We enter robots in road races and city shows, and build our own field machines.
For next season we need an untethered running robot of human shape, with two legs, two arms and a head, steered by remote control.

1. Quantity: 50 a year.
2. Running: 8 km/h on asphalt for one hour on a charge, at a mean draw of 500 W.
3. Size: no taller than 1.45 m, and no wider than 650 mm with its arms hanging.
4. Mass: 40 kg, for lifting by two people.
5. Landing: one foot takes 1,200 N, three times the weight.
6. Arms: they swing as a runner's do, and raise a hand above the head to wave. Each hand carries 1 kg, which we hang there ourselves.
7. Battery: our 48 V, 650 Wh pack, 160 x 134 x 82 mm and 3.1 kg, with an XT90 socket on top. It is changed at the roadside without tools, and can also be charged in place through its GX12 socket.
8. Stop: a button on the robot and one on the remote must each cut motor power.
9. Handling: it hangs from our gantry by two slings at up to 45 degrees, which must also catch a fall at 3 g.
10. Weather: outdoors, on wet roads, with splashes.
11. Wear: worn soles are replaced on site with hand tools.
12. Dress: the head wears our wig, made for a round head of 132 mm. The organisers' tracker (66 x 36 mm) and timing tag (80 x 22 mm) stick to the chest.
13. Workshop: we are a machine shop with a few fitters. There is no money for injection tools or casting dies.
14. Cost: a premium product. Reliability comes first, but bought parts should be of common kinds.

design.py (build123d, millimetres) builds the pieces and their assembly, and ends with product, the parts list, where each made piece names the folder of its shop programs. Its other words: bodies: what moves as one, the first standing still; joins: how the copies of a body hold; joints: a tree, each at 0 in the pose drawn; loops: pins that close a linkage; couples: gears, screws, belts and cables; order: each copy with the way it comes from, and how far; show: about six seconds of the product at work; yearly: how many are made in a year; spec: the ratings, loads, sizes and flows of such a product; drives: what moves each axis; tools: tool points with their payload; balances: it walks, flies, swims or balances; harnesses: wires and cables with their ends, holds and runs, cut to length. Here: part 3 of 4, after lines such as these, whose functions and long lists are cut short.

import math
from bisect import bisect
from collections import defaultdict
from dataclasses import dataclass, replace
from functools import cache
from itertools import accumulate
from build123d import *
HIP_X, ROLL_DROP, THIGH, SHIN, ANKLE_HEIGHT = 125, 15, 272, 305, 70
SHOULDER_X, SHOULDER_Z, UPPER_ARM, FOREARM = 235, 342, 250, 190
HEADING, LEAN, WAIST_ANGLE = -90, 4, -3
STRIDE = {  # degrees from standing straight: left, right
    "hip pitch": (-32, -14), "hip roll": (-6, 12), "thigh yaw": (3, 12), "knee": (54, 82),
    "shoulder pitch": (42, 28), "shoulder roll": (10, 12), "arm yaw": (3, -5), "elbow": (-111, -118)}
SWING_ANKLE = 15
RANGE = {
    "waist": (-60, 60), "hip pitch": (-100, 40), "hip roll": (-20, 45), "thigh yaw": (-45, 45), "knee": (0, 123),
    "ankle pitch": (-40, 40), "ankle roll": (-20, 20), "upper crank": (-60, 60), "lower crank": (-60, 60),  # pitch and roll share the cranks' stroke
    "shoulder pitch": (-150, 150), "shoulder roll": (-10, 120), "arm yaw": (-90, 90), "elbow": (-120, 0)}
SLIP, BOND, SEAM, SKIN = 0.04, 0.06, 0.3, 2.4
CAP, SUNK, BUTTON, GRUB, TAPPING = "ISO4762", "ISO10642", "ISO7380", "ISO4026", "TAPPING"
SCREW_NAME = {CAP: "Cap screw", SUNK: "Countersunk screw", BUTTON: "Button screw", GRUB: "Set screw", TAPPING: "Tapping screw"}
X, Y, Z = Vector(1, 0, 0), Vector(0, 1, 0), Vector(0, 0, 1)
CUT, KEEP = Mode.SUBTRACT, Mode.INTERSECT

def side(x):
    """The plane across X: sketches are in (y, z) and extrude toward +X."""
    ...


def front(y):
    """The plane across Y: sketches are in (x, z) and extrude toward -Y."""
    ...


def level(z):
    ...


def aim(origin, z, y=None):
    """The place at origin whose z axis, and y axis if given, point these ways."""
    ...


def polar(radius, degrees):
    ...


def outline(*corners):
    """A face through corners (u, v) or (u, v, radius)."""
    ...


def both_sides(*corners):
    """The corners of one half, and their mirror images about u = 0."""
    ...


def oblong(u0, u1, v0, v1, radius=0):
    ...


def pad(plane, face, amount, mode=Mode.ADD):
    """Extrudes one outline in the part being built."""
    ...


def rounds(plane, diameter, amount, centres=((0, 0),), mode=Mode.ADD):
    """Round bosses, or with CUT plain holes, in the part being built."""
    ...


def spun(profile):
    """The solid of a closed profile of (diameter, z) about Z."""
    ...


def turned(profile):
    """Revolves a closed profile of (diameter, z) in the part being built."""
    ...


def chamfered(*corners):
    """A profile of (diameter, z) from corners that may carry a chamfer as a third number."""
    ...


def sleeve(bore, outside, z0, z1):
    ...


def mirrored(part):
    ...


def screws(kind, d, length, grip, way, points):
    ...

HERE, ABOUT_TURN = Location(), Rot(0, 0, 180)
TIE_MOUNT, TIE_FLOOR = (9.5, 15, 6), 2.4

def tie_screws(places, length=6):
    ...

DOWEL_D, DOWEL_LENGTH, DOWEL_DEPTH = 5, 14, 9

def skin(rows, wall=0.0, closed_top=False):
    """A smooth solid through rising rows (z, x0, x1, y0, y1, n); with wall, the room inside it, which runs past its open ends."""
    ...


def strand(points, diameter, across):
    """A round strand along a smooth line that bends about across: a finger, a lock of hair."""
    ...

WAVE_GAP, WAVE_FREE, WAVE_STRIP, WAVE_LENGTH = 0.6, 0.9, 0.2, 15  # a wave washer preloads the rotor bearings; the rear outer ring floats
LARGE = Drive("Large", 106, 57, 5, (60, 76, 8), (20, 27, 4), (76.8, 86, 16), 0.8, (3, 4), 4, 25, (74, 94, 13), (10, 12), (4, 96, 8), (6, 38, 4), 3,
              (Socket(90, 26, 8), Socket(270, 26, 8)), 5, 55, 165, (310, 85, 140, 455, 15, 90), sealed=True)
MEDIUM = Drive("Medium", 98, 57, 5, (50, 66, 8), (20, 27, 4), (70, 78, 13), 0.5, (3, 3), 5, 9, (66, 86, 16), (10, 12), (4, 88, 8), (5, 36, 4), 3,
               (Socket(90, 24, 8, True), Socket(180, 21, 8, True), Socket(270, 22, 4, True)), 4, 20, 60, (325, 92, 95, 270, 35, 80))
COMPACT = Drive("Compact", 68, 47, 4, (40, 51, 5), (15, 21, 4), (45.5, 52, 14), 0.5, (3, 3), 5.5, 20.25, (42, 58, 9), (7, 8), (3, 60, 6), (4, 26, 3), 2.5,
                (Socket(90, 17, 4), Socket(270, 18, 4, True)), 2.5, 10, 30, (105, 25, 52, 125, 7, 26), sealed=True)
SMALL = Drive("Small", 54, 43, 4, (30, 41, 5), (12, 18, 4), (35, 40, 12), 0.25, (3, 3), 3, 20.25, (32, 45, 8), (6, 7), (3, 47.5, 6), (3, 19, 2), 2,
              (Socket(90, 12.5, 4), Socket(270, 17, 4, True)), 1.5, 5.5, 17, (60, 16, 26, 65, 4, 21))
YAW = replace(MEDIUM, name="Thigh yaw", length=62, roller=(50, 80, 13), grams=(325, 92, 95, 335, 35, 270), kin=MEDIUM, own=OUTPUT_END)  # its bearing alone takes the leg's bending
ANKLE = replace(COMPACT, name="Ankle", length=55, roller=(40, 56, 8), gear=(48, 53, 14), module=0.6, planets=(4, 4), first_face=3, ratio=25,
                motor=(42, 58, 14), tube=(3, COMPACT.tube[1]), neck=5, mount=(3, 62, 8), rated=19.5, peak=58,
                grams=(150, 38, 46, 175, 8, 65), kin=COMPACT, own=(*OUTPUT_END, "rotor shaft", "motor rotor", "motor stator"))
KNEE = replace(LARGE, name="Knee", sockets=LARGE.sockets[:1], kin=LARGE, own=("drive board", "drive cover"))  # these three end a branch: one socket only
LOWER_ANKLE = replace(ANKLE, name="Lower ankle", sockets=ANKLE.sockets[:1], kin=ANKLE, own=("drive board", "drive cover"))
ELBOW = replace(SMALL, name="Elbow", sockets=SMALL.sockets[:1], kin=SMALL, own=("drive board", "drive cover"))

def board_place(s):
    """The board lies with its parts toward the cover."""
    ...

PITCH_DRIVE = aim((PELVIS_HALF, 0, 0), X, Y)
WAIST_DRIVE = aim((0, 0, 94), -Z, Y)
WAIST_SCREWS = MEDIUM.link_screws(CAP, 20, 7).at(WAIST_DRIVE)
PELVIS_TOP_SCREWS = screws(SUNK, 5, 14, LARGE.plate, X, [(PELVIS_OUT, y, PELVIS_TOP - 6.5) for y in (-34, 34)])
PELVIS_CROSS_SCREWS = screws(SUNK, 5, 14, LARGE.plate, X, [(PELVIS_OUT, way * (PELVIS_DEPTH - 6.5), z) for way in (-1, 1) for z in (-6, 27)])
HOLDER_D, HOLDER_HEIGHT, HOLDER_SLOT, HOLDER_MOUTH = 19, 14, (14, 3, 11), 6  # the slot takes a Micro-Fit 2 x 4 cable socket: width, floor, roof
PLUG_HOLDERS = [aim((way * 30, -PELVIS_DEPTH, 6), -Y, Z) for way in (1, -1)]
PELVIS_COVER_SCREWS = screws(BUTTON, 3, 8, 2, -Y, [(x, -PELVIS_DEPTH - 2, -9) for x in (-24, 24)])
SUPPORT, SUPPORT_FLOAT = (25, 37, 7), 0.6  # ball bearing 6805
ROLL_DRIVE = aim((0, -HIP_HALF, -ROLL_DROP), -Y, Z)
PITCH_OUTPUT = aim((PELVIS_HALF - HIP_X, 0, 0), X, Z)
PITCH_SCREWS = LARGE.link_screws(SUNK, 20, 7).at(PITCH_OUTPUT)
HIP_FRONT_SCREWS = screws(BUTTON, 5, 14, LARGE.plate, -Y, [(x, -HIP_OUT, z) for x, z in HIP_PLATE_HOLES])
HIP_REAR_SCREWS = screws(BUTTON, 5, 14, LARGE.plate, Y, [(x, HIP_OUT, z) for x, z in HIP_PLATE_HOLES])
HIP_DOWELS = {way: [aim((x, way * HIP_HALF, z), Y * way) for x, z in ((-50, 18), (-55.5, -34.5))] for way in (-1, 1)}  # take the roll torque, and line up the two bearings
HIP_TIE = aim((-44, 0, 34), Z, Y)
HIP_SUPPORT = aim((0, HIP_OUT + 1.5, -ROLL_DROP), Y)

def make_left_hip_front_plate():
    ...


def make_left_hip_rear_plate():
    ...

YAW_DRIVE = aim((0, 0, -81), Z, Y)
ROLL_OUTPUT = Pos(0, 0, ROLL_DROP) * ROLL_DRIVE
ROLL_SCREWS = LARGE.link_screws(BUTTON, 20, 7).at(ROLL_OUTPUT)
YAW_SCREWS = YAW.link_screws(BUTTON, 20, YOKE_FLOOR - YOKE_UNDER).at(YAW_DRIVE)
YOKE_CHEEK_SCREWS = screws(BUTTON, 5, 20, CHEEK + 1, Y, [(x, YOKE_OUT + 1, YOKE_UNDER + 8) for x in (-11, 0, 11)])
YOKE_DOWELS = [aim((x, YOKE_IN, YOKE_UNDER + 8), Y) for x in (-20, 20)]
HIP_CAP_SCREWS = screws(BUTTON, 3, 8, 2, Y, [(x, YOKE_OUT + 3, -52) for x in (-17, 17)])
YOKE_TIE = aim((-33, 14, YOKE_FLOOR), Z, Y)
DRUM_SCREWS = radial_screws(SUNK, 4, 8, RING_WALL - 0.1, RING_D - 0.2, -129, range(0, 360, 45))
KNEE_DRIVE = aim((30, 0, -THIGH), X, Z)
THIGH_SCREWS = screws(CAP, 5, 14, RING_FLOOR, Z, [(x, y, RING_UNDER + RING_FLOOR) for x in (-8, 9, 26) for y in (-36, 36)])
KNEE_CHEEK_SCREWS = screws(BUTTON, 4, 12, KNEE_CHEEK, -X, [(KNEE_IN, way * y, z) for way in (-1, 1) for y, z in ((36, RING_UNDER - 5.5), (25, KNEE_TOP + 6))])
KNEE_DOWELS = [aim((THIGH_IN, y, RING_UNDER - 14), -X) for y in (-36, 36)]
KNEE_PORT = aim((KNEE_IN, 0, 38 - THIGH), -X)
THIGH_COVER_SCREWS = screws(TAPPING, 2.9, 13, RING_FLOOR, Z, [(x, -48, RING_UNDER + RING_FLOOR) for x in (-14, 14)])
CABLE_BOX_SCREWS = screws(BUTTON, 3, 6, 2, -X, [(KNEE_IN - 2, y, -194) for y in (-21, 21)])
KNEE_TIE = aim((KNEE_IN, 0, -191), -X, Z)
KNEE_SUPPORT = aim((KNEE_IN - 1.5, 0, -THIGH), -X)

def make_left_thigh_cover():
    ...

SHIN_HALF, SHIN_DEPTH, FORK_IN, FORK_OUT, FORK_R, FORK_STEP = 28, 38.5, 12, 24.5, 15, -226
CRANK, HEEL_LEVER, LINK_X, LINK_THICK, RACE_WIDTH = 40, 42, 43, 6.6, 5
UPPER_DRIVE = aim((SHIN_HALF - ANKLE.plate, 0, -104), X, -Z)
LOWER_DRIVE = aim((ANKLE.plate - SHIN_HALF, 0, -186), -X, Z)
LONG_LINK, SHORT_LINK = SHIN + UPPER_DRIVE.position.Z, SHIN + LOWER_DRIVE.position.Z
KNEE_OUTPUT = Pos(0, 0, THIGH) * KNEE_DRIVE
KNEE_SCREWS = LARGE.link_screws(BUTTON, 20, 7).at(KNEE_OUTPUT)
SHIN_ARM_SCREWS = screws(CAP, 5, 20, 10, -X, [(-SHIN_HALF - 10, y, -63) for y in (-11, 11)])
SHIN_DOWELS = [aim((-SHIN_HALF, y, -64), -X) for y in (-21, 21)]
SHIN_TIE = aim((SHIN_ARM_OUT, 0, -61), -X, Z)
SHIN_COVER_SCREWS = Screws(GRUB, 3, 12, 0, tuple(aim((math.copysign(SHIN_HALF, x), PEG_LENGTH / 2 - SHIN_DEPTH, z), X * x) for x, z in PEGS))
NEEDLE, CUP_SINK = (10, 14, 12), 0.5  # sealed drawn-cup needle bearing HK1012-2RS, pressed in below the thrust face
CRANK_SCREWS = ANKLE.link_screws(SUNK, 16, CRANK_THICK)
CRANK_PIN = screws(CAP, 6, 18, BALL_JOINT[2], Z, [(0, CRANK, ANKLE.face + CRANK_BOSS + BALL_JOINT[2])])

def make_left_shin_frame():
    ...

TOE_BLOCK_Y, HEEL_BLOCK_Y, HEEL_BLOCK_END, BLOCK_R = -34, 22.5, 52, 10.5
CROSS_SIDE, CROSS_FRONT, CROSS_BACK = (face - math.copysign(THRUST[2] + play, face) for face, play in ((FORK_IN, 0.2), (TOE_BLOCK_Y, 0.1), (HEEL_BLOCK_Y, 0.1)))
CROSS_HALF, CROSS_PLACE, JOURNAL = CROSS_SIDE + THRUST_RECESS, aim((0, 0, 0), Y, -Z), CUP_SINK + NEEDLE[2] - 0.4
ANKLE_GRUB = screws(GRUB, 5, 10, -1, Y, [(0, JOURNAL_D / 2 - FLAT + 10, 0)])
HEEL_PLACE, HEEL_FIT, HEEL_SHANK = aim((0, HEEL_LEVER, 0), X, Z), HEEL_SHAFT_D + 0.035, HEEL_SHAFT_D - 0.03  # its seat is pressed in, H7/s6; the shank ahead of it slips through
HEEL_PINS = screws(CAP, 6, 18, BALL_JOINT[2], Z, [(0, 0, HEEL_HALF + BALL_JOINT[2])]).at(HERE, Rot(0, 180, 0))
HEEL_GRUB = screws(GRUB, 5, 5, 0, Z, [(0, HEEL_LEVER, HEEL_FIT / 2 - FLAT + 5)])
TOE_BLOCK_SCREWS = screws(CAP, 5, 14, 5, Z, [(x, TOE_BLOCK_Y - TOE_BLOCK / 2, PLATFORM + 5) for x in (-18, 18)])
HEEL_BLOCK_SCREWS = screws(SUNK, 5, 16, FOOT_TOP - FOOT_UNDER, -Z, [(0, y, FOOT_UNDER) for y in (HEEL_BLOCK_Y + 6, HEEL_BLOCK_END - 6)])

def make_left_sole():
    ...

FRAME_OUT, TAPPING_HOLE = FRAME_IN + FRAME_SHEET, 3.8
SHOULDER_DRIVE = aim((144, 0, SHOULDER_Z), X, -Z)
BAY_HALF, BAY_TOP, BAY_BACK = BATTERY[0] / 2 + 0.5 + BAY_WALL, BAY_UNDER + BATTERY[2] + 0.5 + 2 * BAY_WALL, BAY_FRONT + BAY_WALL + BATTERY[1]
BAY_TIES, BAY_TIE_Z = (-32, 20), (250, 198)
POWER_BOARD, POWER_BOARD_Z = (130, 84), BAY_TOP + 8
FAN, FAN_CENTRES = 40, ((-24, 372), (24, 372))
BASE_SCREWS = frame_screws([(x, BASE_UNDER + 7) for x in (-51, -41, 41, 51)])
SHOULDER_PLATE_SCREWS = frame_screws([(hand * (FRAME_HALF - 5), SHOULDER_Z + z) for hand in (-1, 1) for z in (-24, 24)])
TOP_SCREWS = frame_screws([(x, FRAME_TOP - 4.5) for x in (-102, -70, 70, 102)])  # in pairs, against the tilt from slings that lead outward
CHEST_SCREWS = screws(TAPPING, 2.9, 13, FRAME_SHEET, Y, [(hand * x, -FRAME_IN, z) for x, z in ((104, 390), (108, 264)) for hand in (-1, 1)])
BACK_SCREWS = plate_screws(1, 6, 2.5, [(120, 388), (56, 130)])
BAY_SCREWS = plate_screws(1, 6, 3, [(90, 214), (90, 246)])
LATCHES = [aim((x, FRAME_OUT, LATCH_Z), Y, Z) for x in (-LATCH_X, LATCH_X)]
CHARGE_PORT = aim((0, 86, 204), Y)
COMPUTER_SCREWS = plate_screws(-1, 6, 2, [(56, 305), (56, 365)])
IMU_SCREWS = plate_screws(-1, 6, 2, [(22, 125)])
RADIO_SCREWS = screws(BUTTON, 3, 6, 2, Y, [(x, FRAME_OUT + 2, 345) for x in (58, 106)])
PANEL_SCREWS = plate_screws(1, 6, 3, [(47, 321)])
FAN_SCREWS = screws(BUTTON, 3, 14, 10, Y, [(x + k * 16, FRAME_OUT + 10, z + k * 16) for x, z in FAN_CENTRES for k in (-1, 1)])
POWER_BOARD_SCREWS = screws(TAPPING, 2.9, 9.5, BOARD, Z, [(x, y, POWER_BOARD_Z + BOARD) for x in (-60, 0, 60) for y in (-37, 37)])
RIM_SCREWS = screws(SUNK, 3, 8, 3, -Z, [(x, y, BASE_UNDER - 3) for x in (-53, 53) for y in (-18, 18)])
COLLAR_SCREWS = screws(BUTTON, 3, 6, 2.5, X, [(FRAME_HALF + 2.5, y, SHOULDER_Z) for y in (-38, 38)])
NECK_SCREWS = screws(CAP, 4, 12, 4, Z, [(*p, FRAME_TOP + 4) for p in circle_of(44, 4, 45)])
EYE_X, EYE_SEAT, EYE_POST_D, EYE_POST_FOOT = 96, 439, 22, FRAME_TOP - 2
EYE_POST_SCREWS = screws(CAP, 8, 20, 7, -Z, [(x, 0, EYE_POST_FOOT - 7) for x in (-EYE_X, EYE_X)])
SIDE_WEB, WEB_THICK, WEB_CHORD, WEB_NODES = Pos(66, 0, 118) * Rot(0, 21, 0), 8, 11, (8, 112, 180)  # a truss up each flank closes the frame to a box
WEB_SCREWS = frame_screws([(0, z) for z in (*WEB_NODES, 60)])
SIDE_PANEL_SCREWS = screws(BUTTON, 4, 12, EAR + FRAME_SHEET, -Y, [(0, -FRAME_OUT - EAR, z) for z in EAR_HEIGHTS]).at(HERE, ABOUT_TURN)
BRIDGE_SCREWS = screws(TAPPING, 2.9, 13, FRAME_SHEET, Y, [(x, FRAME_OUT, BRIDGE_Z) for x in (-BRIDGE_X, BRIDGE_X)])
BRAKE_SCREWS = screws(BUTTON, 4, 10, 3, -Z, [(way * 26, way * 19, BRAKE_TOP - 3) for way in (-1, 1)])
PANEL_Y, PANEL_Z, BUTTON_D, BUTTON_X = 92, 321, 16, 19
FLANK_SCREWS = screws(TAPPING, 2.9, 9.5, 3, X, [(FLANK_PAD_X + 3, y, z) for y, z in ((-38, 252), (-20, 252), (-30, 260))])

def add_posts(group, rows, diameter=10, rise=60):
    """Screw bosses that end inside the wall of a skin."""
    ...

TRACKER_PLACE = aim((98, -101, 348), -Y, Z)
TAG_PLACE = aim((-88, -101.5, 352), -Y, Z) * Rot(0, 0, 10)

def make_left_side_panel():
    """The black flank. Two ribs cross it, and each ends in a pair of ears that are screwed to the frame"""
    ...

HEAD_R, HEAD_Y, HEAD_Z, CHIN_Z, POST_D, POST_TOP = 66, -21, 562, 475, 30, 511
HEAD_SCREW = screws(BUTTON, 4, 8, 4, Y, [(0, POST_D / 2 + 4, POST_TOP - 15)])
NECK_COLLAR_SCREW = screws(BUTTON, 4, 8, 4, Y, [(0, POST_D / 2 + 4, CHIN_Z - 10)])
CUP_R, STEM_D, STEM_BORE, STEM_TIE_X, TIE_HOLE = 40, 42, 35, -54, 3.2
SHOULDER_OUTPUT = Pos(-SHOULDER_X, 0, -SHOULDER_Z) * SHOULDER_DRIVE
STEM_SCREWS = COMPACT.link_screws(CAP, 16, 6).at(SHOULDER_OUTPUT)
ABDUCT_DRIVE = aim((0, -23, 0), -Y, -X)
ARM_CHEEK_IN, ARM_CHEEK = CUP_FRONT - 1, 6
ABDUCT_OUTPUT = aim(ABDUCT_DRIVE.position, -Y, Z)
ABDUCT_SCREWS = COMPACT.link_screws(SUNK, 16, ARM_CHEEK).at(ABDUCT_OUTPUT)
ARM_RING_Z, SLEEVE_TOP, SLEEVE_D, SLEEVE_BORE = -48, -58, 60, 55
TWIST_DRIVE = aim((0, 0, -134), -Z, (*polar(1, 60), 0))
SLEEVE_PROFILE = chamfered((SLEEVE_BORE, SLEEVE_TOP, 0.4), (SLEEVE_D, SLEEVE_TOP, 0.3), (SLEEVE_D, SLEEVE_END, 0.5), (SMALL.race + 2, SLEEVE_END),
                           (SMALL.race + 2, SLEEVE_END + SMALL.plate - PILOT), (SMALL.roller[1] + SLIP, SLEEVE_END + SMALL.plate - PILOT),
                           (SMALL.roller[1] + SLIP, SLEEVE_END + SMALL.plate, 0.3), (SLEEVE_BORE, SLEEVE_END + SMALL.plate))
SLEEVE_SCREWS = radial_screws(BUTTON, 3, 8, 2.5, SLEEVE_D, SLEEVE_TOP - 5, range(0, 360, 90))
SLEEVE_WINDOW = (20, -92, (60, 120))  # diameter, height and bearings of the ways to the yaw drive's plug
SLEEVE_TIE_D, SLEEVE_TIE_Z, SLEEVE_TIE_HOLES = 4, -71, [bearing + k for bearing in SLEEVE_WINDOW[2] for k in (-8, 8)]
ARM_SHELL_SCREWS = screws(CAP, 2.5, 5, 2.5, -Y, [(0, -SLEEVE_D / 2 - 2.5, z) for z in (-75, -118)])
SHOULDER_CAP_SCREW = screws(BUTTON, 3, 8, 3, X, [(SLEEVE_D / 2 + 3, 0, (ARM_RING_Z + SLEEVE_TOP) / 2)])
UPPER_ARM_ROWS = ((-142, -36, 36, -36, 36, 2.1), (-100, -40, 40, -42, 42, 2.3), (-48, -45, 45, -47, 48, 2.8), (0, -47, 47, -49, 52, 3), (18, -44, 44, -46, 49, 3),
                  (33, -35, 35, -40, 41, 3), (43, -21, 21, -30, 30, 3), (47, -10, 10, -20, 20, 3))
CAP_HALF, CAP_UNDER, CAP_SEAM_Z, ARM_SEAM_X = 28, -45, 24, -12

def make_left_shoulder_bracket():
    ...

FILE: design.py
def make_arm_yoke():
    with BuildPart() as yoke:
        with BuildSketch(level(SLEEVE_TOP)):
            add(outline(*both_sides((SLEEVE_D / 2, SLEEVE_D / 2, SLEEVE_D / 2), (SLEEVE_D / 2, -14, 20), (19, ARM_CHEEK_IN, 8.5), (19, ARM_CHEEK_IN - ARM_CHEEK))))
        extrude(amount=ARM_RING_Z - SLEEVE_TOP)
        pad(front(ARM_CHEEK_IN), outline(*both_sides((19, 19, 19), (19, SLEEVE_TOP))), ARM_CHEEK)
        rounds(level(SLEEVE_TOP), SLEEVE_BORE - SLIP, -10)
        rounds(level(ARM_RING_Z), 43, -20, mode=CUT)
        COMPACT.cut_hub(ABDUCT_OUTPUT, ARM_CHEEK)
        ABDUCT_SCREWS.clear()
        SLEEVE_SCREWS.tap(7)
        SHOULDER_CAP_SCREW.at(HERE, ABOUT_TURN).tap(9)
    return yoke.part


def make_arm_sleeve():
    diameter, z, bearings = SLEEVE_WINDOW
    with BuildPart() as tube:
        turned(SLEEVE_PROFILE)
        for bearing in bearings:
            rounds(Plane((0, 0, z), z_dir=(*polar(1, bearing), 0)), diameter, SLEEVE_D, mode=CUT)
        for bearing in SLEEVE_TIE_HOLES:
            rounds(Plane((0, 0, SLEEVE_TIE_Z), z_dir=(*polar(1, bearing), 0)), SLEEVE_TIE_D, SLEEVE_D, mode=CUT)
        SMALL.mount_screws.at(TWIST_DRIVE).clear()
        replace(SLEEVE_SCREWS, grip=3).clear()
        ARM_SHELL_SCREWS.at(HERE, ABOUT_TURN).tap(3)
    return tube.part

@cache
def upper_arm_wall():
    """The upper arm's skin, hollow, with the slot in which the bracket's stem swings."""
    low, high = RANGE["shoulder roll"]
    reach = STEM_D / 2 + 2
    edge = lambda angle, way: [tuple(Vector(*polar(r, angle)) + Vector(*polar(reach, angle + way * 90)))[:2] for r in (0, 90)]
    with BuildPart() as wall:
        add(skin(UPPER_ARM_ROWS))
        add(skin(UPPER_ARM_ROWS, SKIN, True), mode=CUT)
        pad(front(CAP_HALF), outline(*edge(180 - low, 1), (-60, 90), *edge(180 - high, -1)[::-1]), 2 * CAP_HALF, CUT)
    return wall.part


def make_upper_arm_shell(way):
    """The left arm's front half (way -1) or rear half (way 1)."""
    group = ARM_SHELL_SCREWS if way < 0 else ARM_SHELL_SCREWS.at(ABOUT_TURN)
    crown = UPPER_ARM_ROWS[3][3 if way < 0 else 4]
    with BuildPart() as shell:
        add(upper_arm_wall())
        pad(side(0), oblong(-CAP_HALF, CAP_HALF, CAP_UNDER, 70, 5), 60, CUT)
        split(bisect_by=front(way * SEAM / 2), keep=Keep.TOP if way < 0 else Keep.BOTTOM)
        add(spun(sleeve(22, 25, -8, 3)).moved(aim((0, crown, -2), Y * way)) - skin(UPPER_ARM_ROWS, 0.8, True), mode=CUT)  # ring round the roll axis
        if way < 0:  # seam down the front
            add(Solid.extrude(front(-10) * oblong(ARM_SEAM_X, ARM_SEAM_X + 1.2, -150, -16), -Y * 50) - skin(UPPER_ARM_ROWS, 0.8, True), mode=CUT)
        add_posts(group, UPPER_ARM_ROWS, rise=20)
        group.clear(well=20)
        SHOULDER_CAP_SCREW.cut(sleeve(0, 7, 0, 20))
    return shell.part


def make_left_upper_arm_front():
    return make_upper_arm_shell(-1)


def make_left_upper_arm_rear():
    return make_upper_arm_shell(1)


def make_left_shoulder_cap():
    ring = SLEEVE_D / 2
    with BuildPart() as cap:
        add(upper_arm_wall())
        pad(side(10), oblong(SEAM - CAP_HALF, CAP_HALF - SEAM, CAP_UNDER + SEAM, 70, 5), 60, KEEP)
        add(Solid.extrude(side(10) * oblong(-40, 40, CAP_SEAM_Z, CAP_SEAM_Z + 1.2), X * 60) - skin(UPPER_ARM_ROWS, 0.8, True), mode=CUT)
        pad(front(7), outline((ring, SLEEVE_TOP + 0.5), (ring + 3, SLEEVE_TOP + 0.5), (ring + 3, -48), (44, -43), (44, -37), (ring, -44)), 14)  # tongue
        SHOULDER_CAP_SCREW.clear()
    return cap.part


# ---------------------------------------------------------------- elbow; origin as the upper arm's
ELBOW_DRIVE = aim((18, 0, -UPPER_ARM), X, Z)
ELBOW_OUT, ELBOW_IN, ELBOW_HALF, ELBOW_R = ELBOW_DRIVE.position.X + SMALL.plate, -14, 18, 29
TWIST_OUTPUT = aim(TWIST_DRIVE.position, -Z, Y)
TWIST_FACE = TWIST_DRIVE.position.Z - SMALL.face
TWIST_SCREWS = SMALL.link_screws(CAP, 16, 6).at(TWIST_OUTPUT)
ELBOW_TIE_Z, CUFF_UNDER = -188, -196
CUFF_ROWS = ((-212, -25, 28, -23, 24, 4.5), (-196, -26, 28.5, -24, 24.5, 4.2), (-178, -29, 30, -28, 28, 3.2), (-162, -34, 34, -34, 34, 2.3), (-143, -35.5, 35.5, -35.5, 35.5, 2.1))
CUFF_SCREWS = screws(BUTTON, 3, 6, 2.5, X, [(ELBOW_OUT + 2.5, 0, -168)])


def make_elbow_frame():
    web = ELBOW_DRIVE.position.X
    with BuildPart() as frame:
        with BuildSketch(side(ELBOW_IN)) as sketch:
            add(oblong(-ELBOW_HALF, ELBOW_HALF, -UPPER_ARM, TWIST_FACE))
            with Locations((0, -UPPER_ARM)):
                Circle(ELBOW_R)
            fillet([v for v in sketch.vertices() if 10 < v.Y + UPPER_ARM < ELBOW_R], 6.5)
        extrude(amount=ELBOW_OUT - ELBOW_IN)
        with BuildSketch(side(ELBOW_IN)):
            add(oblong(-15.2, 15.2, -UPPER_ARM, TWIST_FACE - TWIST_SCREWS.grip, 4.2))
            add(oblong(-40, 40, -UPPER_ARM - 40, -UPPER_ARM + ELBOW_R))
        extrude(amount=web - ELBOW_IN, mode=CUT)
        SMALL.cut_seat(ELBOW_DRIVE)
        SMALL.cut_hub(TWIST_OUTPUT, TWIST_SCREWS.grip)
        SMALL.cut_hub(TWIST_OUTPUT * ABOUT_TURN, TWIST_SCREWS.grip)
        TWIST_SCREWS.clear()
        CUFF_SCREWS.tap(SMALL.plate)
        rounds(side(web), TIE_HOLE, SMALL.plate, [(y, ELBOW_TIE_Z) for y in (-3.5, 3.5)], CUT)
    return frame.part


def make_elbow_cuff():
    with BuildPart() as cuff:
        add(skin(CUFF_ROWS))
        add(skin(CUFF_ROWS, 2), mode=CUT)
        with BuildSketch(level(CUFF_UNDER)):  # all but two tongues, before and behind the frame
            Rectangle(80, 80)
            add(oblong(-ELBOW_HALF, ELBOW_HALF, -40, 40), mode=CUT)
        extrude(amount=-20, mode=CUT)
        add_posts(CUFF_SCREWS, CUFF_ROWS, diameter=14, rise=20)
        CUFF_SCREWS.clear(well=20)
    return cuff.part


# ---------------------------------------------------------------- forearm and hand; origin on the elbow axis
ELBOW_OUTPUT = Pos(0, 0, UPPER_ARM) * ELBOW_DRIVE
SPAR_IN, SPAR_THICK, BLADE_HALF, ELBOW_HUB_R, ELBOW_HUB_HALF = ELBOW_OUT + 1, 4.5, 3, 33, 31.5
ELBOW_SCREWS = SMALL.link_screws(SUNK, 14, SPAR_THICK).at(ELBOW_OUTPUT)
FOREARM_ROWS = ((-FOREARM, -21, 21, -23, 23, 2.2), (-130, -25, 25, -27, 27, 2.3), (-70, -30.5, 30.5, -31, 32, 2.7), (-35, -31, 31, -31, 36, 3.4), (28, -25, 25, -27, 41, 3.4))
WRIST_SEAM, SPUR_SEAM = 12 - FOREARM, ((22, -24), (18, -35), (38, -64), (39.4, -63), (19.8, -34.8), (23.6, -24.6))
FOREARM_SCREWS = screws(TAPPING, 2.9, 16, 2 * BLADE_HALF + 3, -X, [(-BLADE_HALF - 3, 0, z) for z in (-75, -160)])
HAND_SCREW = screws(BUTTON, 4, 10, 4, -X, [(-BLADE_HALF - 4, 0, -FOREARM - 18)])
KNUCKLE_Z = -260
PALM_ROWS = ((-276, -6, 13, -30, 30, 3), (-265, -12, 18, -36, 35, 3), (-238, -18, 20, -36, 34, 2.6), (-212, -20, 21, -28, 28, 2.3), (-FOREARM - SEAM, -21.5, 21.5, -24, 24, 2.2))
FINGERS = ((-24, 16, 0.9), (-7.5, 15.5, 0.97), (8.5, 14.5, 0.9), (23, 13, 0.74))  # place across the hand, thickness, length
THUMB = ((-4, -14, -224), (-14, -31, -241), (-26, -37, -262), (-31, -34, -279))


def make_forearm_spar():
    with BuildPart() as spar:
        with BuildSketch(side(-BLADE_HALF)):
            add(outline(*both_sides((15, 15, 13), (10, -35, 30), (10, -FOREARM - 30, 4))))
        extrude(amount=SPAR_IN + SPAR_THICK + BLADE_HALF)
        pad(front(20), oblong(-10, SPAR_IN, -35, 20), 40, CUT)
        pad(front(20), oblong(BLADE_HALF, 40, -240, -46), 40, CUT)
        SMALL.cut_hub(ELBOW_OUTPUT, SPAR_THICK)
        ELBOW_SCREWS.clear()
        FOREARM_SCREWS.clear()
        HAND_SCREW.tap(2 * BLADE_HALF)
    return spar.part


@cache
def forearm_wall():
    hub = chamfered((0, -ELBOW_HUB_HALF), (2 * ELBOW_HUB_R, -ELBOW_HUB_HALF, 3), (2 * ELBOW_HUB_R, ELBOW_HUB_HALF, 3), (0, ELBOW_HUB_HALF))
    with BuildPart() as wall:
        add(skin(FOREARM_ROWS))
        add(skin(FOREARM_ROWS, 2), mode=CUT)
        pad(side(-40), outline((-40, -72), (-13, -32), (0, 0), (26, 12), (44, 28), (44, 40), (-40, 40)), 80, CUT)  # crook of the arm, and the spur behind it
        for seam in (oblong(-40, 40, WRIST_SEAM, WRIST_SEAM + 1.2), outline(*SPUR_SEAM)):
            add(Solid.extrude(side(-40) * seam, X * 80) - skin(FOREARM_ROWS, 0.7), mode=CUT)
        add(spun(hub).moved(aim((0, 0, 0), X, Y)))
        rounds(side(-28.5), 2 * ELBOW_HUB_R - 6, 57, mode=CUT)
        pad(side(-23), outline((-40, -45), (24, -45), (24, -10), (26, 14), (44, 30), (44, 40), (-40, 40)), 23 + SPAR_IN - 0.4, CUT)  # slot for the elbow frame
        pad(side(-26.5), outline((-40, -36), (8, 0), (8, 40), (-40, 40)), 4, CUT)  # room for the drive's lead
        pad(side(0), oblong(-13, 13, -47, 0), SPAR_IN + SPAR_THICK + 0.5, CUT)
        for way in (-1, 1):  # dish in each hub
            add(spun([(0, -1.2), (44, -1.2), (48.4, 1), (0, 1)]).moved(aim((way * ELBOW_HUB_HALF, 0, 0), X)), mode=CUT)
    return wall.part


def make_left_forearm_outer():
    with BuildPart() as shell:
        add(forearm_wall())
        split(bisect_by=side(SEAM / 2))
        add_posts(replace(FOREARM_SCREWS, grip=3).at(ABOUT_TURN), FOREARM_ROWS, diameter=8)
        FOREARM_SCREWS.tap()
    return shell.part


def make_left_forearm_inner():
    with BuildPart() as shell:
        add(forearm_wall())
        split(bisect_by=side(-SEAM / 2), keep=Keep.BOTTOM)
        add_posts(replace(FOREARM_SCREWS, grip=3), FOREARM_ROWS)
        FOREARM_SCREWS.clear(well=40)
    return shell.part


def make_left_hand():
    """A fixed, half-closed hand; form and glove are one piece"""
    with BuildPart() as hand:
        add(skin(PALM_ROWS))
        lines = [([(4, y, KNUCKLE_Z), (2, y, KNUCKLE_Z - 28 * k), (-12 * k, y, KNUCKLE_Z - 48 * k), (-32 * k, y, KNUCKLE_Z - 50 * k)], d) for y, d, k in FINGERS]
        for points, diameter in [*lines, (THUMB, 18)]:
            finger = strand(points, diameter, Y)
            add(finger.fillet(0.38 * diameter, [min(finger.edges(), key=lambda edge: (edge.center(CenterOf.MASS) - Vector(points[-1])).length)]))
        pad(level(-FOREARM), oblong(-BLADE_HALF, BLADE_HALF + SEAM, -10.2, 10.2), -31, CUT)
        HAND_SCREW.clear(well=30)
    return hand.part


# ---------------------------------------------------------------- mirrored pieces
def make_right_hip_front_plate():
    return mirrored(make_left_hip_front_plate())


def make_right_hip_rear_plate():
    return mirrored(make_left_hip_rear_plate())


def make_right_thigh_cover():
    return mirrored(make_left_thigh_cover())


def make_right_shin_frame():
    return mirrored(make_left_shin_frame())


def make_right_sole():
    return mirrored(make_left_sole())


def make_right_side_panel():
    return mirrored(make_left_side_panel())


def make_right_shoulder_bracket():
    return mirrored(make_left_shoulder_bracket())


def make_right_upper_arm_front():
    return mirrored(make_left_upper_arm_front())


def make_right_upper_arm_rear():
    return mirrored(make_left_upper_arm_rear())


def make_right_shoulder_cap():
    return mirrored(make_left_shoulder_cap())


def make_right_forearm_outer():
    return mirrored(make_left_forearm_outer())


def make_right_forearm_inner():
    return mirrored(make_left_forearm_inner())


def make_right_hand():
    return mirrored(make_left_hand())


# ---------------------------------------------------------------- putting it together
PLACES, BOUGHT, BODIES = defaultdict(list), {}, defaultdict(list, pelvis=[])
JOINS, JOINTS, COUPLES, LOOPS, MOTORS, ORDER, TOOLS, BOARDS, LINKS, COPY, TIES = [], [], [], [], [], [], [], {}, {}, {}, {}
SIDE = {1: "left", -1: "right"}


@dataclass
class Link:
    """A rigid body. Sizes are written for the left side; a link of the right side (hand -1) mirrors them."""
    name: str
    frame: Location
    hand: int = 1

    def flip(self, v):
        v = Vector(v)
        return Vector(self.hand * v.X, v.Y, v.Z)

    def place(self, local):
        plane = Plane(local)
        return self.frame * Plane(self.flip(plane.origin), self.flip(plane.x_dir) * self.hand, self.flip(plane.z_dir)).location

    def point(self, *p):
        return (self.frame * Pos(self.flip(Vector(*p)))).position

    def way(self, *v):
        return (self.point(*v) - self.frame.position).normalized()

    def on(self, hand):
        return replace(self, hand=hand)

    def within(self, local):
        return replace(self, frame=self.place(local))


def swung(parent, at, axis, angle):
    return parent.frame * Pos(parent.flip(at)) * Location((0, 0, 0), tuple(parent.flip(axis) * parent.hand), angle)


def hinge(kind, parent, body, at, axis, angle=None):
    prefix = "" if kind == "waist" else SIDE[parent.hand] + " "
    angle = STRIDE[kind][parent.hand < 0] if angle is None else angle
    JOINTS.append({"name": prefix + kind, "type": "hinge", "on": parent.name, "moves": prefix + body, "at": parent.point(at), "axis": parent.way(axis) * parent.hand,
                   "range": [round(end - angle, 1) for end in RANGE[kind]]})
    LINKS[prefix + body] = Link(prefix + body, swung(parent, at, axis, angle), parent.hand)
    return LINKS[prefix + body]


def copy_of(piece, link, local=HERE, turn=False):
    """One more copy. turn: the right side takes the same piece, turned about; a name in lower case has a left and a right piece."""
    name = piece if piece[0].isupper() else f"{SIDE[link.hand].title()} {piece}"
    PLACES[name].append(link.place(local) * (ABOUT_TURN if turn and link.hand < 0 else HERE))
    COPY[piece, link.hand] = f"{name}-{len(PLACES[name])}"
    BODIES[link.name].append(COPY[piece, link.hand])
    return COPY[piece, link.hand]


def bring(steps, copies, link, way, travel=60):
    steps.append({"put": copies, "from": link.way(way), "travel": travel} if any("put" in step for step in steps) else {"put": copies})


def fit(steps, piece, link, way=Z, local=HERE, turn=False, travel=60, **joins):
    """Puts a copy in from one way; press=, glue= and solder= name the copy that holds it."""
    copy = copy_of(piece, link, local, turn)
    bring(steps, [copy], link, way, travel)
    JOINS.extend([copy, other, how] for how, other in joins.items())
    return copy


def fit_group(steps, name, inner, link, way, travel=70):
    steps.append({"group": name, "steps": inner})
    bring(steps, ["@" + name], link, way, travel)


def fasten(steps, group, link, well=10):
    piece = f"{SCREW_NAME[group.kind]} {group.size}" + ("" if group.kind == TAPPING else ", thread lock")
    BOUGHT[piece] = {"bought": f"{group.kind} {group.size}", "finish": "zinc steel"}
    by_way = defaultdict(list)
    for seat in group.seats:
        by_way[tuple(round(v, 6) for v in Plane(seat).z_dir)].append(copy_of(piece, link, seat))
    for way, copies in by_way.items():
        bring(steps, copies, link, way, group.length + well)
    return copies[-1]


def fit_ties(steps, name, places, link, piece="Tie mount", screw_length=6):
    TIES[name, link.hand] = [(fit(steps, piece, link.within(place), travel=20), link.within(place)) for place in places]
    fasten(steps, tie_screws(places, screw_length), link)


def fit_dowels(steps, places, link, base):
    for place in places:
        fit(steps, "Dowel", link, Plane(place).z_dir, place * Pos(0, 0, -DOWEL_DEPTH), travel=20, press=COPY[base, link.hand])


def fit_bearing(steps, name, inside, outside, local, way):
    rings = [copy_of(f"{name} inner ring", inside, local), copy_of(f"{name} outer ring", replace(inside, name=outside.name), local)]
    bring(steps, rings, inside, way)
    return rings


def seat_bearing(rings, shaft, bore, inside="press"):
    JOINS.extend([[rings[0], shaft, inside], [rings[1], bore, "glue"]])


def fit_support(steps, journal, inside, outside, place):
    JOINS.append([fit_bearing(steps, "Bearing 6805", inside, outside, place, Plane(place).z_dir)[0], COPY[journal, inside.hand], "press"])


def seal_name(s, socket):
    return f"{s.source('seal').name} {'upright' if socket.upright else 'lying'} socket seal"


def fit_drive(steps, s, body, place, output, output_place, housing_name=None):
    """Builds a drive on the bench and screws it to its plate. place lies in the link of its housing, output_place in the link that it turns."""
    joint = next(j for j in JOINTS if {j["on"], j["moves"]} == {body.name, output.name})
    name, bench, spindle, ball = joint["name"], [], [], f"Bearing {BALL_BEARINGS[s.ball]}"
    case, out = body.within(place), output.within(output_place)
    rotor = replace(case, name=name + " rotor")

    def piece(part):
        return f"{s.source(part).name} {part}"

    def from_behind(part, link, into=bench, **joins):
        """A part that a shorter size lends lies as far from the back as it does there."""
        return fit(into, piece(part), link, -Z, Pos(0, 0, s.back - s.source(part).back), travel=70, **joins)

    housing = fit(bench, housing_name or piece("housing"), case)
    rings = fit_bearing(bench, piece("output bearing"), out, case, Pos(0, 0, s.roller_back), Z)
    ring, carrier, sun = copy_of(piece("ring gear"), case), copy_of(piece("planet carrier"), out), copy_of(piece("sun gear"), rotor)
    bring(bench, [ring, carrier, sun], case, -Z)
    seat_bearing(rings, carrier, housing, inside="glue")
    flange = fit(bench, piece("output flange"), out, press=carrier)
    shield = fit(bench, piece("front shield"), case, -Z, Pos(0, 0, s.gear_back - s.source("front shield").gear_back), press=housing)
    # Both bearings are pressed on the bare shaft, so that no press force passes through their balls.
    shaft = from_behind("rotor shaft", rotor, spindle, glue=sun)
    seat_bearing(fit_bearing(spindle, ball, rotor, case, Pos(0, 0, s.gear_back - 1 - s.ball[2]), Z), shaft, shield)
    JOINS.append([fit_bearing(spindle, ball, rotor, case, Pos(0, 0, s.rear_ball), -Z)[0], shaft, "press"])
    magnets = from_behind("motor rotor", rotor, spindle, glue=shaft)
    fit_group(bench, name + " spindle", spindle, case, -Z)
    stator = from_behind("motor stator", case, glue=housing)
    fit(bench, f"Wave washer {s.ball[1]}", case, -Z, Pos(0, 0, s.rear_ball - WAVE_GAP))
    from_behind("rear shield", case, press=housing)
    from_behind("rotor encoder disc", rotor, glue=shaft)
    tube = from_behind("cable tube", out, glue=flange)
    from_behind("output encoder magnet", out, glue=tube)
    from_behind("tube bush", out, press=tube)
    BOARDS[name] = fit(bench, piece("drive board"), case, -Z, board_place(s), solder=stator)
    fasten(bench, s.board_screws, case.on(1))
    for socket in s.sockets if s.sealed else ():
        fit(bench, seal_name(s, socket), case, -Z, Pos(0, 0, s.back - s.source("seal").back), glue=BOARDS[name])
    from_behind("drive cover", case)
    fasten(bench, s.cover_screws, case)
    fit_group(steps, name + " drive", bench, case, -Z, 90)
    fasten(steps, s.mount_screws, case)
    JOINS.append([ring, housing, "press"])
    JOINTS.append({"name": rotor.name, "type": "hinge", "on": body.name, "moves": rotor.name, "at": case.point(0, 0, s.iron_front), "axis": joint["axis"]})
    COUPLES.append({"follows": rotor.name, "drive": name, "ratio": s.ratio if joint["on"] == body.name else -s.ratio, "between": [sun, carrier], "unit": True})
    MOTORS.append({"joint": name, "by": [stator, magnets], "rated": s.rated, "peak": s.peak, "brake": False,
                   "speed": 570 if name == "waist" else 690 if any(word in name for word in ("shoulder", "arm", "elbow")) else 860})


def crank_angle(shin, centre, heel, length):
    """The crank's angle from pointing straight back, at which its link reaches the heel's ball."""
    reach = shin.flip((shin.frame.inverse() * Pos(heel)).position) - Vector(centre)
    flat = math.hypot(reach.Y, reach.Z)
    return math.degrees(math.atan2(reach.Z, reach.Y) + math.acos((reach.length ** 2 + CRANK ** 2 - length ** 2) / (2 * CRANK * flat)))


def build_pelvis(pelvis, torso):
    fit(ORDER, "Torso base", torso)
    fit_drive(ORDER, MEDIUM, torso, WAIST_DRIVE, pelvis, WAIST_DRIVE)
    fit(ORDER, "Waist rim", torso, -Z)
    fasten(ORDER, RIM_SCREWS, torso)
    fit(ORDER, "Pelvis top", pelvis, -Z)
    fasten(ORDER, WAIST_SCREWS, pelvis)
    for hand in SIDE:
        half, bench = pelvis.on(hand), []
        fit(bench, "Pelvis side", half, turn=True)
        fit_drive(bench, LARGE, half, PITCH_DRIVE, hinge("hip pitch", half, "hip", (HIP_X, 0, 0), X), PITCH_OUTPUT)
        fit_group(ORDER, SIDE[hand] + " pelvis side", bench, half, X)
        fasten(ORDER, PELVIS_TOP_SCREWS, half)
    for place, way in ((HERE, -Y), (ABOUT_TURN, Y)):
        fit(ORDER, "Pelvis cross plate", pelvis, way, place)
    fasten(ORDER, PELVIS_CROSS_SCREWS.at(HERE, ABOUT_TURN), pelvis)
    fit_ties(ORDER, "pelvis", [*PLUG_HOLDERS, ABOUT_TURN * PLUG_HOLDERS[0]], pelvis, "Plug holder", 8)
    fit(ORDER, "Pelvis cover", pelvis, -Z)
    fasten(ORDER, PELVIS_COVER_SCREWS.at(HERE, ABOUT_TURN), pelvis)


def build_foot(steps, shin, ankle):
    cross = hinge("ankle pitch", shin, "ankle cross", (0, 0, -SHIN), X, ankle[0])
    foot, bench, heel, washers = hinge("ankle roll", cross, "foot", (0, 0, 0), -Y, ankle[1]), [], [], []
    fit(bench, "Foot plate", foot)
    block = fit(bench, "Heel block", foot)
    fasten(bench, HEEL_BLOCK_SCREWS, foot)
    fit(bench, "Needle bearing", foot, -Y, aim((0, HEEL_BLOCK_Y + CUP_SINK, 0), Y), press=block)
    fit(bench, "Heel shaft", foot, X, HEEL_PLACE, press=block)
    fasten(bench, HEEL_GRUB, foot)
    fit(bench, "sole", foot, -Z, glue=COPY["Foot plate", foot.hand])
    for way in (-1, 1):
        fit(steps, "Needle bearing", shin, X * way, aim((way * (FORK_IN + CUP_SINK), 0, -SHIN), X * way), press=COPY["shin frame", shin.hand])
    spider = fit(washers, "Ankle cross", cross, -Z, CROSS_PLACE)
    for face in (X * CROSS_SIDE, -X * CROSS_SIDE, Y * CROSS_FRONT, Y * CROSS_BACK):
        fit(washers, "Thrust washer", cross, face, aim(face, face), travel=30, **({"press": spider} if face.X else {}))
    fit_group(steps, cross.name, washers, shin, -Z, 50)
    fit(steps, "Ankle pin", cross, X, aim((0, 0, 0), X, -Z), press=spider)
    fasten(steps, ANKLE_GRUB.at(CROSS_PLACE), cross)
    fit_group(steps, foot.name, bench, foot, Y, 12)
    steps[-1] = {"put": steps[-1]["put"], "path": [foot.way(Y) * (CUP_SINK + NEEDLE[2]), foot.way(-Z) * 60]}
    fit(heel, "Needle bearing", foot, Y, aim((0, TOE_BLOCK_Y - CUP_SINK, 0), -Y), press=fit(heel, "Toe block", foot))
    fit_group(steps, SIDE[foot.hand] + " toe block", heel, foot, -Y, 30)
    fasten(steps, TOE_BLOCK_SCREWS, foot)
    return foot


def build_shin(steps, thigh, shin, ankle):
    bench = []
    fit(bench, "shin frame", shin)
    foot, cranks = build_foot(bench, shin, ankle), []
    for kind, place, length, out in (("upper crank", UPPER_DRIVE, LONG_LINK, 1), ("lower crank", LOWER_DRIVE, SHORT_LINK, -1)):
        centre = (0, 0, place.position.Z)
        angle = crank_angle(shin, (out * LINK_X, 0, centre[2]), foot.point(out * LINK_X, HEEL_LEVER, 0), length)
        crank, hub = hinge(kind, shin, kind, centre, X, angle), aim((place.position.X, 0, 0), X * out, Y)
        fit_drive(bench, ANKLE if out > 0 else LOWER_ANKLE, shin, place, crank, hub)
        cranks.append((crank, hub, out))
    for crank, hub, out in cranks:
        pin, heel, word, eyes = (out * LINK_X, CRANK, 0), (out * LINK_X, HEEL_LEVER, 0), "long" if out > 0 else "short", []
        top, low = crank.point(pin), foot.point(heel)
        fit(bench, "Ankle crank", crank, X * out, hub, travel=30)
        fasten(bench, CRANK_SCREWS.at(hub), crank)
        rod = Link(f"{SIDE[shin.hand]} {word} rod", aim(top, top - low, (top - low).cross(crank.way(X) * crank.hand)))
        bar = fit(eyes, f"{word.title()} push rod", rod)
        for link, at, z in ((crank, pin, 0), (foot, heel, -(top - low).length)):
            pair = [copy_of("Rod bearing race", rod, aim((0, 0, z), X)), copy_of("Rod bearing ball", link, aim(at, X))]
            bring(eyes, pair, rod, X, 20)
            JOINS.append([pair[0], bar, "press"])
        fit_group(bench, rod.name, eyes, crank, X * out, 30)
        fasten(bench, CRANK_PIN.at(hub), crank)
        fasten(bench, replace(HEEL_PINS, seats=(HEEL_PINS.seats[out < 0],)).at(HEEL_PLACE), foot)
        JOINTS.append({"name": rod.name, "type": "ball", "on": crank.name, "moves": rod.name, "at": top, "axis": crank.way(X)})  # the balls tilt 21 degrees at most
        LOOPS.append({"between": [rod.name, foot.name], "type": "ball", "at": low, "axis": foot.way(X)})
    fit(bench, "Shin cover", shin, -Y)
    fasten(bench, SHIN_COVER_SCREWS, shin)
    fit_support(steps, "Knee cheek", thigh, shin, KNEE_SUPPORT)
    fit_group(steps, shin.name, bench, shin, X, 110)
    fasten(steps, KNEE_SCREWS, shin)
    fit_dowels(steps, SHIN_DOWELS, shin, "shin frame")
    fit(steps, "Shin arm", shin, -X, turn=True)
    fasten(steps, SHIN_ARM_SCREWS, shin)


def build_leg(hip, ankle):
    yoke, bench, leg = hinge("hip roll", hip, "yoke", (0, 0, -ROLL_DROP), -Y), [], []
    fit(ORDER, "Hip bracket", hip, X, turn=True)
    fasten(ORDER, PITCH_SCREWS, hip)
    fit_dowels(ORDER, HIP_DOWELS[-1] + HIP_DOWELS[1], hip, "Hip bracket")
    fit_ties(ORDER, "hip", [HIP_TIE], hip)
    fit(bench, "hip front plate", hip)
    fit_drive(bench, LARGE, hip, ROLL_DRIVE, yoke, ROLL_OUTPUT, "Finned housing")
    fit_group(ORDER, hip.name, bench, hip, -Y)
    fasten(ORDER, HIP_FRONT_SCREWS, hip)
    fit(ORDER, "Hip barrel", hip, Y, ROLL_DRIVE)
    fit(ORDER, "hip rear plate", hip, Y, glue=COPY["Hip barrel", hip.hand])
    fasten(ORDER, HIP_REAR_SCREWS, hip)
    fit_support(ORDER, "hip rear plate", hip, yoke, HIP_SUPPORT)
    thigh, bench = hinge("thigh yaw", yoke, "thigh", (0, 0, 0), Z), []
    fit(bench, "Thigh drum", thigh)
    fit_drive(bench, YAW, thigh, YAW_DRIVE, yoke, YAW_DRIVE)
    fit(bench, "Hip yoke", yoke)
    fasten(bench, YAW_SCREWS, yoke)
    fit_ties(bench, "yoke", [YOKE_TIE], yoke)
    fit_group(ORDER, yoke.name, bench, yoke, -Y, 130)
    fasten(ORDER, ROLL_SCREWS, yoke)
    fit_dowels(ORDER, YOKE_DOWELS, yoke, "Hip yoke")
    fit(ORDER, "Yoke cheek", yoke, Y)
    fasten(ORDER, YOKE_CHEEK_SCREWS, yoke)
    fit(leg, "Thigh frame", thigh, turn=True)
    shin = hinge("knee", thigh, "shin", (0, 0, -THIGH), X)
    fit_drive(leg, KNEE, thigh, KNEE_DRIVE, shin, KNEE_OUTPUT)
    fit(leg, "Thigh ring", thigh, turn=True)
    fasten(leg, THIGH_SCREWS, thigh)
    fit(leg, "thigh cover", thigh, -Y)
    fasten(leg, THIGH_COVER_SCREWS, thigh)
    fit_group(ORDER, thigh.name, leg, thigh, -Z)
    fasten(ORDER, DRUM_SCREWS, thigh)
    fit_dowels(ORDER, KNEE_DOWELS, thigh, "Thigh frame")
    cheek = fit(ORDER, "Knee cheek", thigh, -X, turn=True)
    fasten(ORDER, KNEE_CHEEK_SCREWS, thigh)
    fit(ORDER, "Blanking plug", thigh, -X, KNEE_PORT, travel=20, press=cheek)
    fit_ties(ORDER, "knee", [KNEE_TIE], thigh)
    build_shin(ORDER, thigh, shin, ankle)
    fit_ties(ORDER, "shin", [SHIN_TIE], shin)
    fit(ORDER, "Cable box", thigh, -X, turn=True, travel=40)
    fasten(ORDER, CABLE_BOX_SCREWS, thigh, 22)
    fit(ORDER, "Hip cap", yoke, Y)
    fasten(ORDER, HIP_CAP_SCREWS, yoke)

def build_frame(torso):
    fit(ORDER, "Torso front plate", torso, -Y)
    bench = []
    plate = fit(bench, "Torso rear plate", torso)
    for place in LATCHES:
        fit(bench, "Latch receptacle", torso, -Y, place, travel=20, press=plate)
    fit_group(ORDER, "rear plate", bench, torso, Y)
    fasten(ORDER, BASE_SCREWS, torso)
    fit(ORDER, "Battery bay", torso, Y, travel=140)
    fasten(ORDER, BAY_SCREWS, torso)
    fit(ORDER, "Power board", torso, Z, Pos(0, 0, POWER_BOARD_Z), travel=140)
    fasten(ORDER, POWER_BOARD_SCREWS, torso)
    fit(ORDER, "Lead bridge", torso, travel=90)
    fasten(ORDER, BRIDGE_SCREWS, torso)
    for hand in SIDE:
        fit(ORDER, "Torso side web", torso.on(hand), Plane(SIDE_WEB).z_dir, SIDE_WEB, travel=260)
        fasten(ORDER, WEB_SCREWS.at(SIDE_WEB), torso.on(hand))
    for hand in SIDE:
        half, bench = torso.on(hand), []
        fit(bench, "Shoulder plate", half, turn=True)
        fit_drive(bench, COMPACT, half, SHOULDER_DRIVE, hinge("shoulder pitch", half, "shoulder", (SHOULDER_X, 0, SHOULDER_Z), X), SHOULDER_OUTPUT)
        fit_group(ORDER, SIDE[hand] + " shoulder plate", bench, half, X)
    fasten(ORDER, SHOULDER_PLATE_SCREWS, torso)
    for piece, group, way in (("Computer", COMPUTER_SCREWS, -Y), ("Inertial unit", IMU_SCREWS, -Y), ("Radio receiver", RADIO_SCREWS, Y)):
        fit(ORDER, piece, torso, way)
        fasten(ORDER, group, torso)
    for x, z in FAN_CENTRES:
        fit(ORDER, "Fan", torso, Y, aim((x, FRAME_OUT, z), Y, Z))
    fasten(ORDER, FAN_SCREWS, torso)
    bench = []
    fit(bench, "Switch panel", torso)
    for piece, x in (("Stop button", BUTTON_X), ("Power switch", -BUTTON_X)):
        fit(bench, piece, torso, Y, aim((x, PANEL_Y, PANEL_Z), Y, Z))
        fit(bench, "Switch nut", torso, -Y, aim((x, PANEL_Y, PANEL_Z), Y, Z))
    fit_group(ORDER, "switches", bench, torso, Y)
    fasten(ORDER, PANEL_SCREWS, torso)
    bench = []
    fit(bench, "Torso top", torso)
    fit(bench, "Brake resistor", torso, -Z)
    fasten(bench, BRAKE_SCREWS, torso)
    for hand in SIDE:
        fit(bench, "Eye post", torso, Z, Pos(hand * EYE_X, 0, 0))
        fit(bench, "Lifting eye", torso, Z, Pos(hand * EYE_X, 0, EYE_SEAT))
    fasten(bench, EYE_POST_SCREWS, torso)
    fit_group(ORDER, "torso top", bench, torso, Z)
    fasten(ORDER, TOP_SCREWS, torso)
    fit(ORDER, "Neck post", torso)
    fasten(ORDER, NECK_SCREWS, torso)
    for hand in SIDE:
        fit(ORDER, "side panel", torso.on(hand), X)
        fasten(ORDER, SIDE_PANEL_SCREWS.at(SIDE_WEB), torso.on(hand))


def build_arm(torso, shoulder):
    fit(ORDER, "Shoulder collar", torso, X, turn=True)
    fasten(ORDER, COLLAR_SCREWS, torso)
    fit(ORDER, "shoulder bracket", shoulder, X)
    COPY["stem screw", shoulder.hand] = fasten(ORDER, STEM_SCREWS, shoulder)
    upper, bench = hinge("shoulder roll", shoulder, "upper arm", (0, 0, 0), -Y), []
    fit_drive(ORDER, COMPACT, shoulder, ABDUCT_DRIVE, upper, ABDUCT_OUTPUT)
    elbow = hinge("arm yaw", upper, "elbow frame", (0, 0, 0), Z)
    fore = hinge("elbow", elbow, "forearm", (0, 0, -UPPER_ARM), X)
    fit(bench, "Arm sleeve", upper)
    fit_drive(bench, SMALL, upper, TWIST_DRIVE, elbow, TWIST_OUTPUT)
    fit(bench, "Arm yoke", upper)
    fasten(bench, SLEEVE_SCREWS, upper)
    cuff = []
    fit(cuff, "Elbow frame", elbow, turn=True)
    fit(cuff, "Elbow cuff", elbow, turn=True, travel=70)
    fasten(cuff, CUFF_SCREWS, elbow)
    fit_group(bench, elbow.name, cuff, elbow, -Z)
    fasten(bench, TWIST_SCREWS, elbow)
    fit_drive(bench, ELBOW, elbow, ELBOW_DRIVE, fore, ELBOW_OUTPUT)
    fit(bench, "Forearm spar", fore, X, turn=True)
    fasten(bench, ELBOW_SCREWS, fore)
    fit_group(ORDER, SIDE[upper.hand] + " arm", bench, upper, -Y, 90)
    fasten(ORDER, ABDUCT_SCREWS, upper)
    fit(ORDER, "shoulder cap", upper, X)
    fasten(ORDER, SHOULDER_CAP_SCREW, upper)
    fit(ORDER, "upper arm front", upper, -Y)
    fit(ORDER, "upper arm rear", upper, Y)
    fasten(ORDER, ARM_SHELL_SCREWS.at(HERE, ABOUT_TURN), upper)
    fit(ORDER, "forearm outer", fore, X, travel=40)
    fit(ORDER, "forearm inner", fore, -X, travel=40)
    fasten(ORDER, FOREARM_SCREWS, fore, 28)
    TOOLS.append({"on": fit(ORDER, "hand", fore, -Z), "at": fore.point(-12, 0, KNUCKLE_Z), "payload_kg": 1})
    fasten(ORDER, HAND_SCREW, fore, 20)


def build_covers(torso):
    chest = fit(ORDER, "Chest shell", torso, -Y, travel=100)
    fasten(ORDER, CHEST_SCREWS, torso)
    for hand in SIDE:
        fasten(ORDER, FLANK_SCREWS, torso.on(hand))
    fit(ORDER, "Back shell", torso, Y, travel=120)
    fasten(ORDER, BACK_SCREWS, torso)
    fit(ORDER, "Battery", torso, Y, travel=170)
    door = fit(ORDER, "Battery door", torso, Y)
    for place in LATCHES:
        fit(ORDER, "Latch stud", torso, Y, place, travel=45)
        ORDER[-1]["turn"] = {"at": torso.point(place.position), "axis": torso.way(Y), "angle": 90}
    fit(ORDER, "Blanking plug", torso, Y, CHARGE_PORT, travel=20, press=door)
    fit(ORDER, "Race tracker", torso, -Y, TRACKER_PLACE, glue=chest)  # this and the tag stick on foam tape
    fit(ORDER, "Timing tag", torso, -Y, TAG_PLACE, glue=chest)
    fit(ORDER, "Neck collar", torso, travel=80)
    fasten(ORDER, NECK_COLLAR_SCREW, torso)
    head = fit(ORDER, "Head form", torso)
    fasten(ORDER, HEAD_SCREW, torso)
    fit(ORDER, "Wig", torso, Z, Pos(0, HEAD_Y, 0), travel=220, glue=head)  # held by hook-and-loop tape, and peels off


def stance():
    leg = Link("", Rot(LEAN, 0, 0))
    for kind, at, axis in (("hip pitch", (HIP_X, 0, 0), X), ("hip roll", (0, 0, -ROLL_DROP), -Y), ("thigh yaw", (0, 0, 0), Z), ("knee", (0, 0, -THIGH), X)):
        leg = Link("", swung(leg, at, axis, STRIDE[kind][0]))
    pitch, roll = -math.atan2(leg.way(Y).Z, leg.way(Z).Z), -math.asin(leg.way(X).Z)
    return (math.degrees(pitch), math.degrees(roll)), ANKLE_HEIGHT - leg.point(0, 0, -SHIN).Z


BALL_BEARINGS = {SUPPORT: "6805", LARGE.ball: "6704", COMPACT.ball: "6702", SMALL.ball: "6701"}
STANCE_ANKLE, HIP_HEIGHT = stance()
PELVIS = Link("pelvis", Pos(0, 0, HIP_HEIGHT) * Rot(0, 0, HEADING) * Rot(LEAN, 0, 0))
TORSO = hinge("waist", PELVIS, "torso", (0, 0, 0), Z, WAIST_ANGLE)
build_pelvis(PELVIS, TORSO)
build_leg(LINKS["right hip"], (SWING_ANKLE, 0))
build_leg(LINKS["left hip"], STANCE_ANKLE)
build_frame(TORSO)
for hand in SIDE:
    build_arm(TORSO.on(hand), LINKS[SIDE[hand] + " shoulder"])
build_covers(TORSO)

# ---------------------------------------------------------------- wiring
# Rails:  48 V from the battery, fused 40 A, through the power board's contactor. That is one leg, the waist and both hips at rated work, as one leg at a time
#         is in stance; the mean draw is 10 A. The coil's loop runs through the brake resistor's cut-out, the stop button and the radio's stop relay, and the computer
#         reads it. Closing the loop precharges the rail through PTC resistors, for a quarter of a second only.
#         From the contactor one branch with a blade fuse for each leg (20 A for 19) and for waist and hip pitch (15 A for 14), on three AWG18 and three contacts
#         a pole (21.6 A), and for each arm (10 A for 8); each passes three times its load for the 0.1 s of a landing. The ankles' single AWG18 (9 A) has a fuse
#         of its own on the thigh yaw board (7 A for 5). Above 57 V a chopper turns braking energy into the brake resistor, fused 10 A, on two AWG18 a pole (14.4 A).
#         12 V 3.5 A from the power board's converter for the computer, and through 1 A for radio, fans and stop loop; 5 V and 3.3 V on each drive board.
# Drives: each motor's phases and thermistor are soldered into its own board, which carries its bridge and both encoders; there are no brakes.
#         Each branch loops supply and a twisted CAN pair from board to board, and a leg's forks at the thigh yaw drive; the computer is master of all five buses.
#         The last board ends its bus by a solder jumper. A leg parts at its roll drive's upper plug, and the hip pitch drives at sockets outside the pelvis.
LIMB_PORTS = {"left leg": 8, "right leg": 8, "waist": 8, "left arm": 4, "right arm": 4}
POWER_SOCKETS = {"battery": (0, 27), "left leg": (59, 18), "right leg": (-59, 18), "waist": (-40, -36), "left arm": (59, -10), "right arm": (-59, -10),
                 "computer": (-14, -37), "link": (17, -37), "radio": (34, 37), "stop": (19, 37), "switch": (-19, 37), "left fan": (47, 37), "right fan": (-32, 37),
                 "brake": (43, -35.5), "cut-out": (9, 37)}
BATTERY_AMPS, BRAKE_OHMS, BRAKE_WATTS = 40, 2.2, 100
BRAKE_AMPS = round(math.sqrt(BRAKE_WATTS / BRAKE_OHMS), 1)  # root mean square, at its rated power
FUSE_AMPS = {"leg": 20, "waist": 15, "arm": 10, "ankle": 7, "brake": 10}
MICRO_FIT = {"amps": 10.5}  # the high-current contacts
BUS = {4: ["+48V", "GND", "CAN_H", "CAN_L"], 8: [*["+48V"] * 3, *["GND"] * 3, "CAN_H", "CAN_L"]}
ANKLE_RAIL = "+48V_ANKLE"
COLOUR = {"+48V": "red", "GND": "black", "CAN_H": "yellow", "CAN_L": "green"}
CAN_PAIR = {"kind": "2x0.08 twisted pair robot cable", "d": 1.6}
TWISTING = "PTFE flex"  # thin, slippery and fine-stranded, for the leads that turn in a hollow shaft, and those of six wires
HARNESSES = []


def port_net(limb, net):
    return net if net == "GND" else f"{net}_{limb.upper().replace(' ', '_')}"


LINK_NETS = [*[port_net(limb, net) for limb in LIMB_PORTS for net in BUS[4][2:]], "RADIO_TX", "RADIO_RX", "RUN_SENSE", "GND"]
BRAKE_NETS = ["BRAKE", "BRAKE", "BRAKE_FEED", "BRAKE_FEED"]
RADIO_NETS = ["AUX_12V", "GND", "RADIO_TX", "RADIO_RX", "STOP", "RUN"]


def power_socket(name, **more):
    return {"board": "Power board-1", "ref": f"J{list(POWER_SOCKETS).index(name) + 1}", "keyed": "by its label and the length of its lead",
            **(MICRO_FIT if name in (*LIMB_PORTS, "brake") else {}), **more}


def drive_socket(joint, number, **more):
    return {"board": BOARDS[joint], "ref": f"J{number}", "keyed": "like sockets are wired alike", **MICRO_FIT, **more}


def unit_socket(piece, by, at, out, **more):
    return {"on": piece, "by": by, "at": TORSO.point(at), "out": TORSO.way(out), "row": TORSO.way(Z if abs(out.X) else X), **more}


def saddle(name, hand, k=0, later=False):
    copy, mount = TIES[name, hand][k]
    return {"tie": copy, "at": mount.point(0, 0, TIE_MOUNT[2] + 3.2), "along": mount.way(Y), **({"after": copy} if later else {})}


def pelvis_plug(k, way, **more):
    """One half of the pair in a plug holder: the socket, whose wires leave upward (way 1), or the plug under it (way -1)."""
    copy, holder = TIES["pelvis", 1][k]
    return {"on": copy, "by": "Micro-Fit 2x4", "at": holder.point(0, -HOLDER_MOUTH, sum(HOLDER_SLOT[1:]) / 2), "out": holder.way(Y) * way, "row": holder.way(X),
            "after": copy, "keyed": "like sockets are wired alike", **MICRO_FIT, **more}


def harness(name, after, start, way, end, wires, cover="twisted"):
    """One lead from start to end. way: free lengths, points and holds in turn."""
    holds = {f"tie {k}": stop for k, stop in enumerate(way) if isinstance(stop, dict)}
    via = ["a", *[f"tie {k}" if isinstance(stop, dict) else stop for k, stop in enumerate(way)], "b"]
    cores = [[net, str(pin), str(pin), size, amps] for pin, (net, size, amps) in enumerate(wires, 1) if size in COLOUR.values()]
    HARNESSES.append({"name": name.capitalize(), "after": after, "ends": {"a": start, "b": end}, "holds": holds, "runs": [{"via": via, "cover": cover} if cover else via],
                      "wires": [[net, f"a.{pin}", f"b.{pin}", size, amps] for pin, (net, size, amps) in enumerate(wires, 1) if size not in COLOUR.values()],
                      "cables": [{**CAN_PAIR, "from": "a", "to": "b", "cores": cores}] if cores else []})


def bus(ways, amps, limb=None, wall="silicone", rail="+48V"):
    """Supply wires and the cores of the CAN pair. The lead starts at a limb's port of the power board, or on a rail of a drive's."""
    start = lambda net: port_net(limb, net) if limb else rail if net == "+48V" else net
    return [(net if start(net) == net else f"{start(net)}>{net}",
             *((COLOUR[net], 0.05) if "CAN" in net else (f"AWG18 {wall} {COLOUR[net]}", amps / BUS[ways].count(net)))) for net in BUS[ways]]


def pair(net, gauge, amps, back="GND"):
    return [(net, f"AWG{gauge} silicone red", amps), (back, f"AWG{gauge} silicone black", amps)]


def signals(nets):
    return [(net, f"AWG28 silicone {('yellow', 'green')[k % 2]}", 0.05) for k, net in enumerate(nets)]


def down_the_bay(torso, y, after):
    upper, lower = ({"tie": "Battery bay-1", "at": torso.point(BAY_HALF + 3.2, y, z), "along": torso.way(Z), "after": after} for z in BAY_TIE_Z)
    return upper, BAY_TIE_Z[0] - BAY_TIE_Z[1] + 1, lower
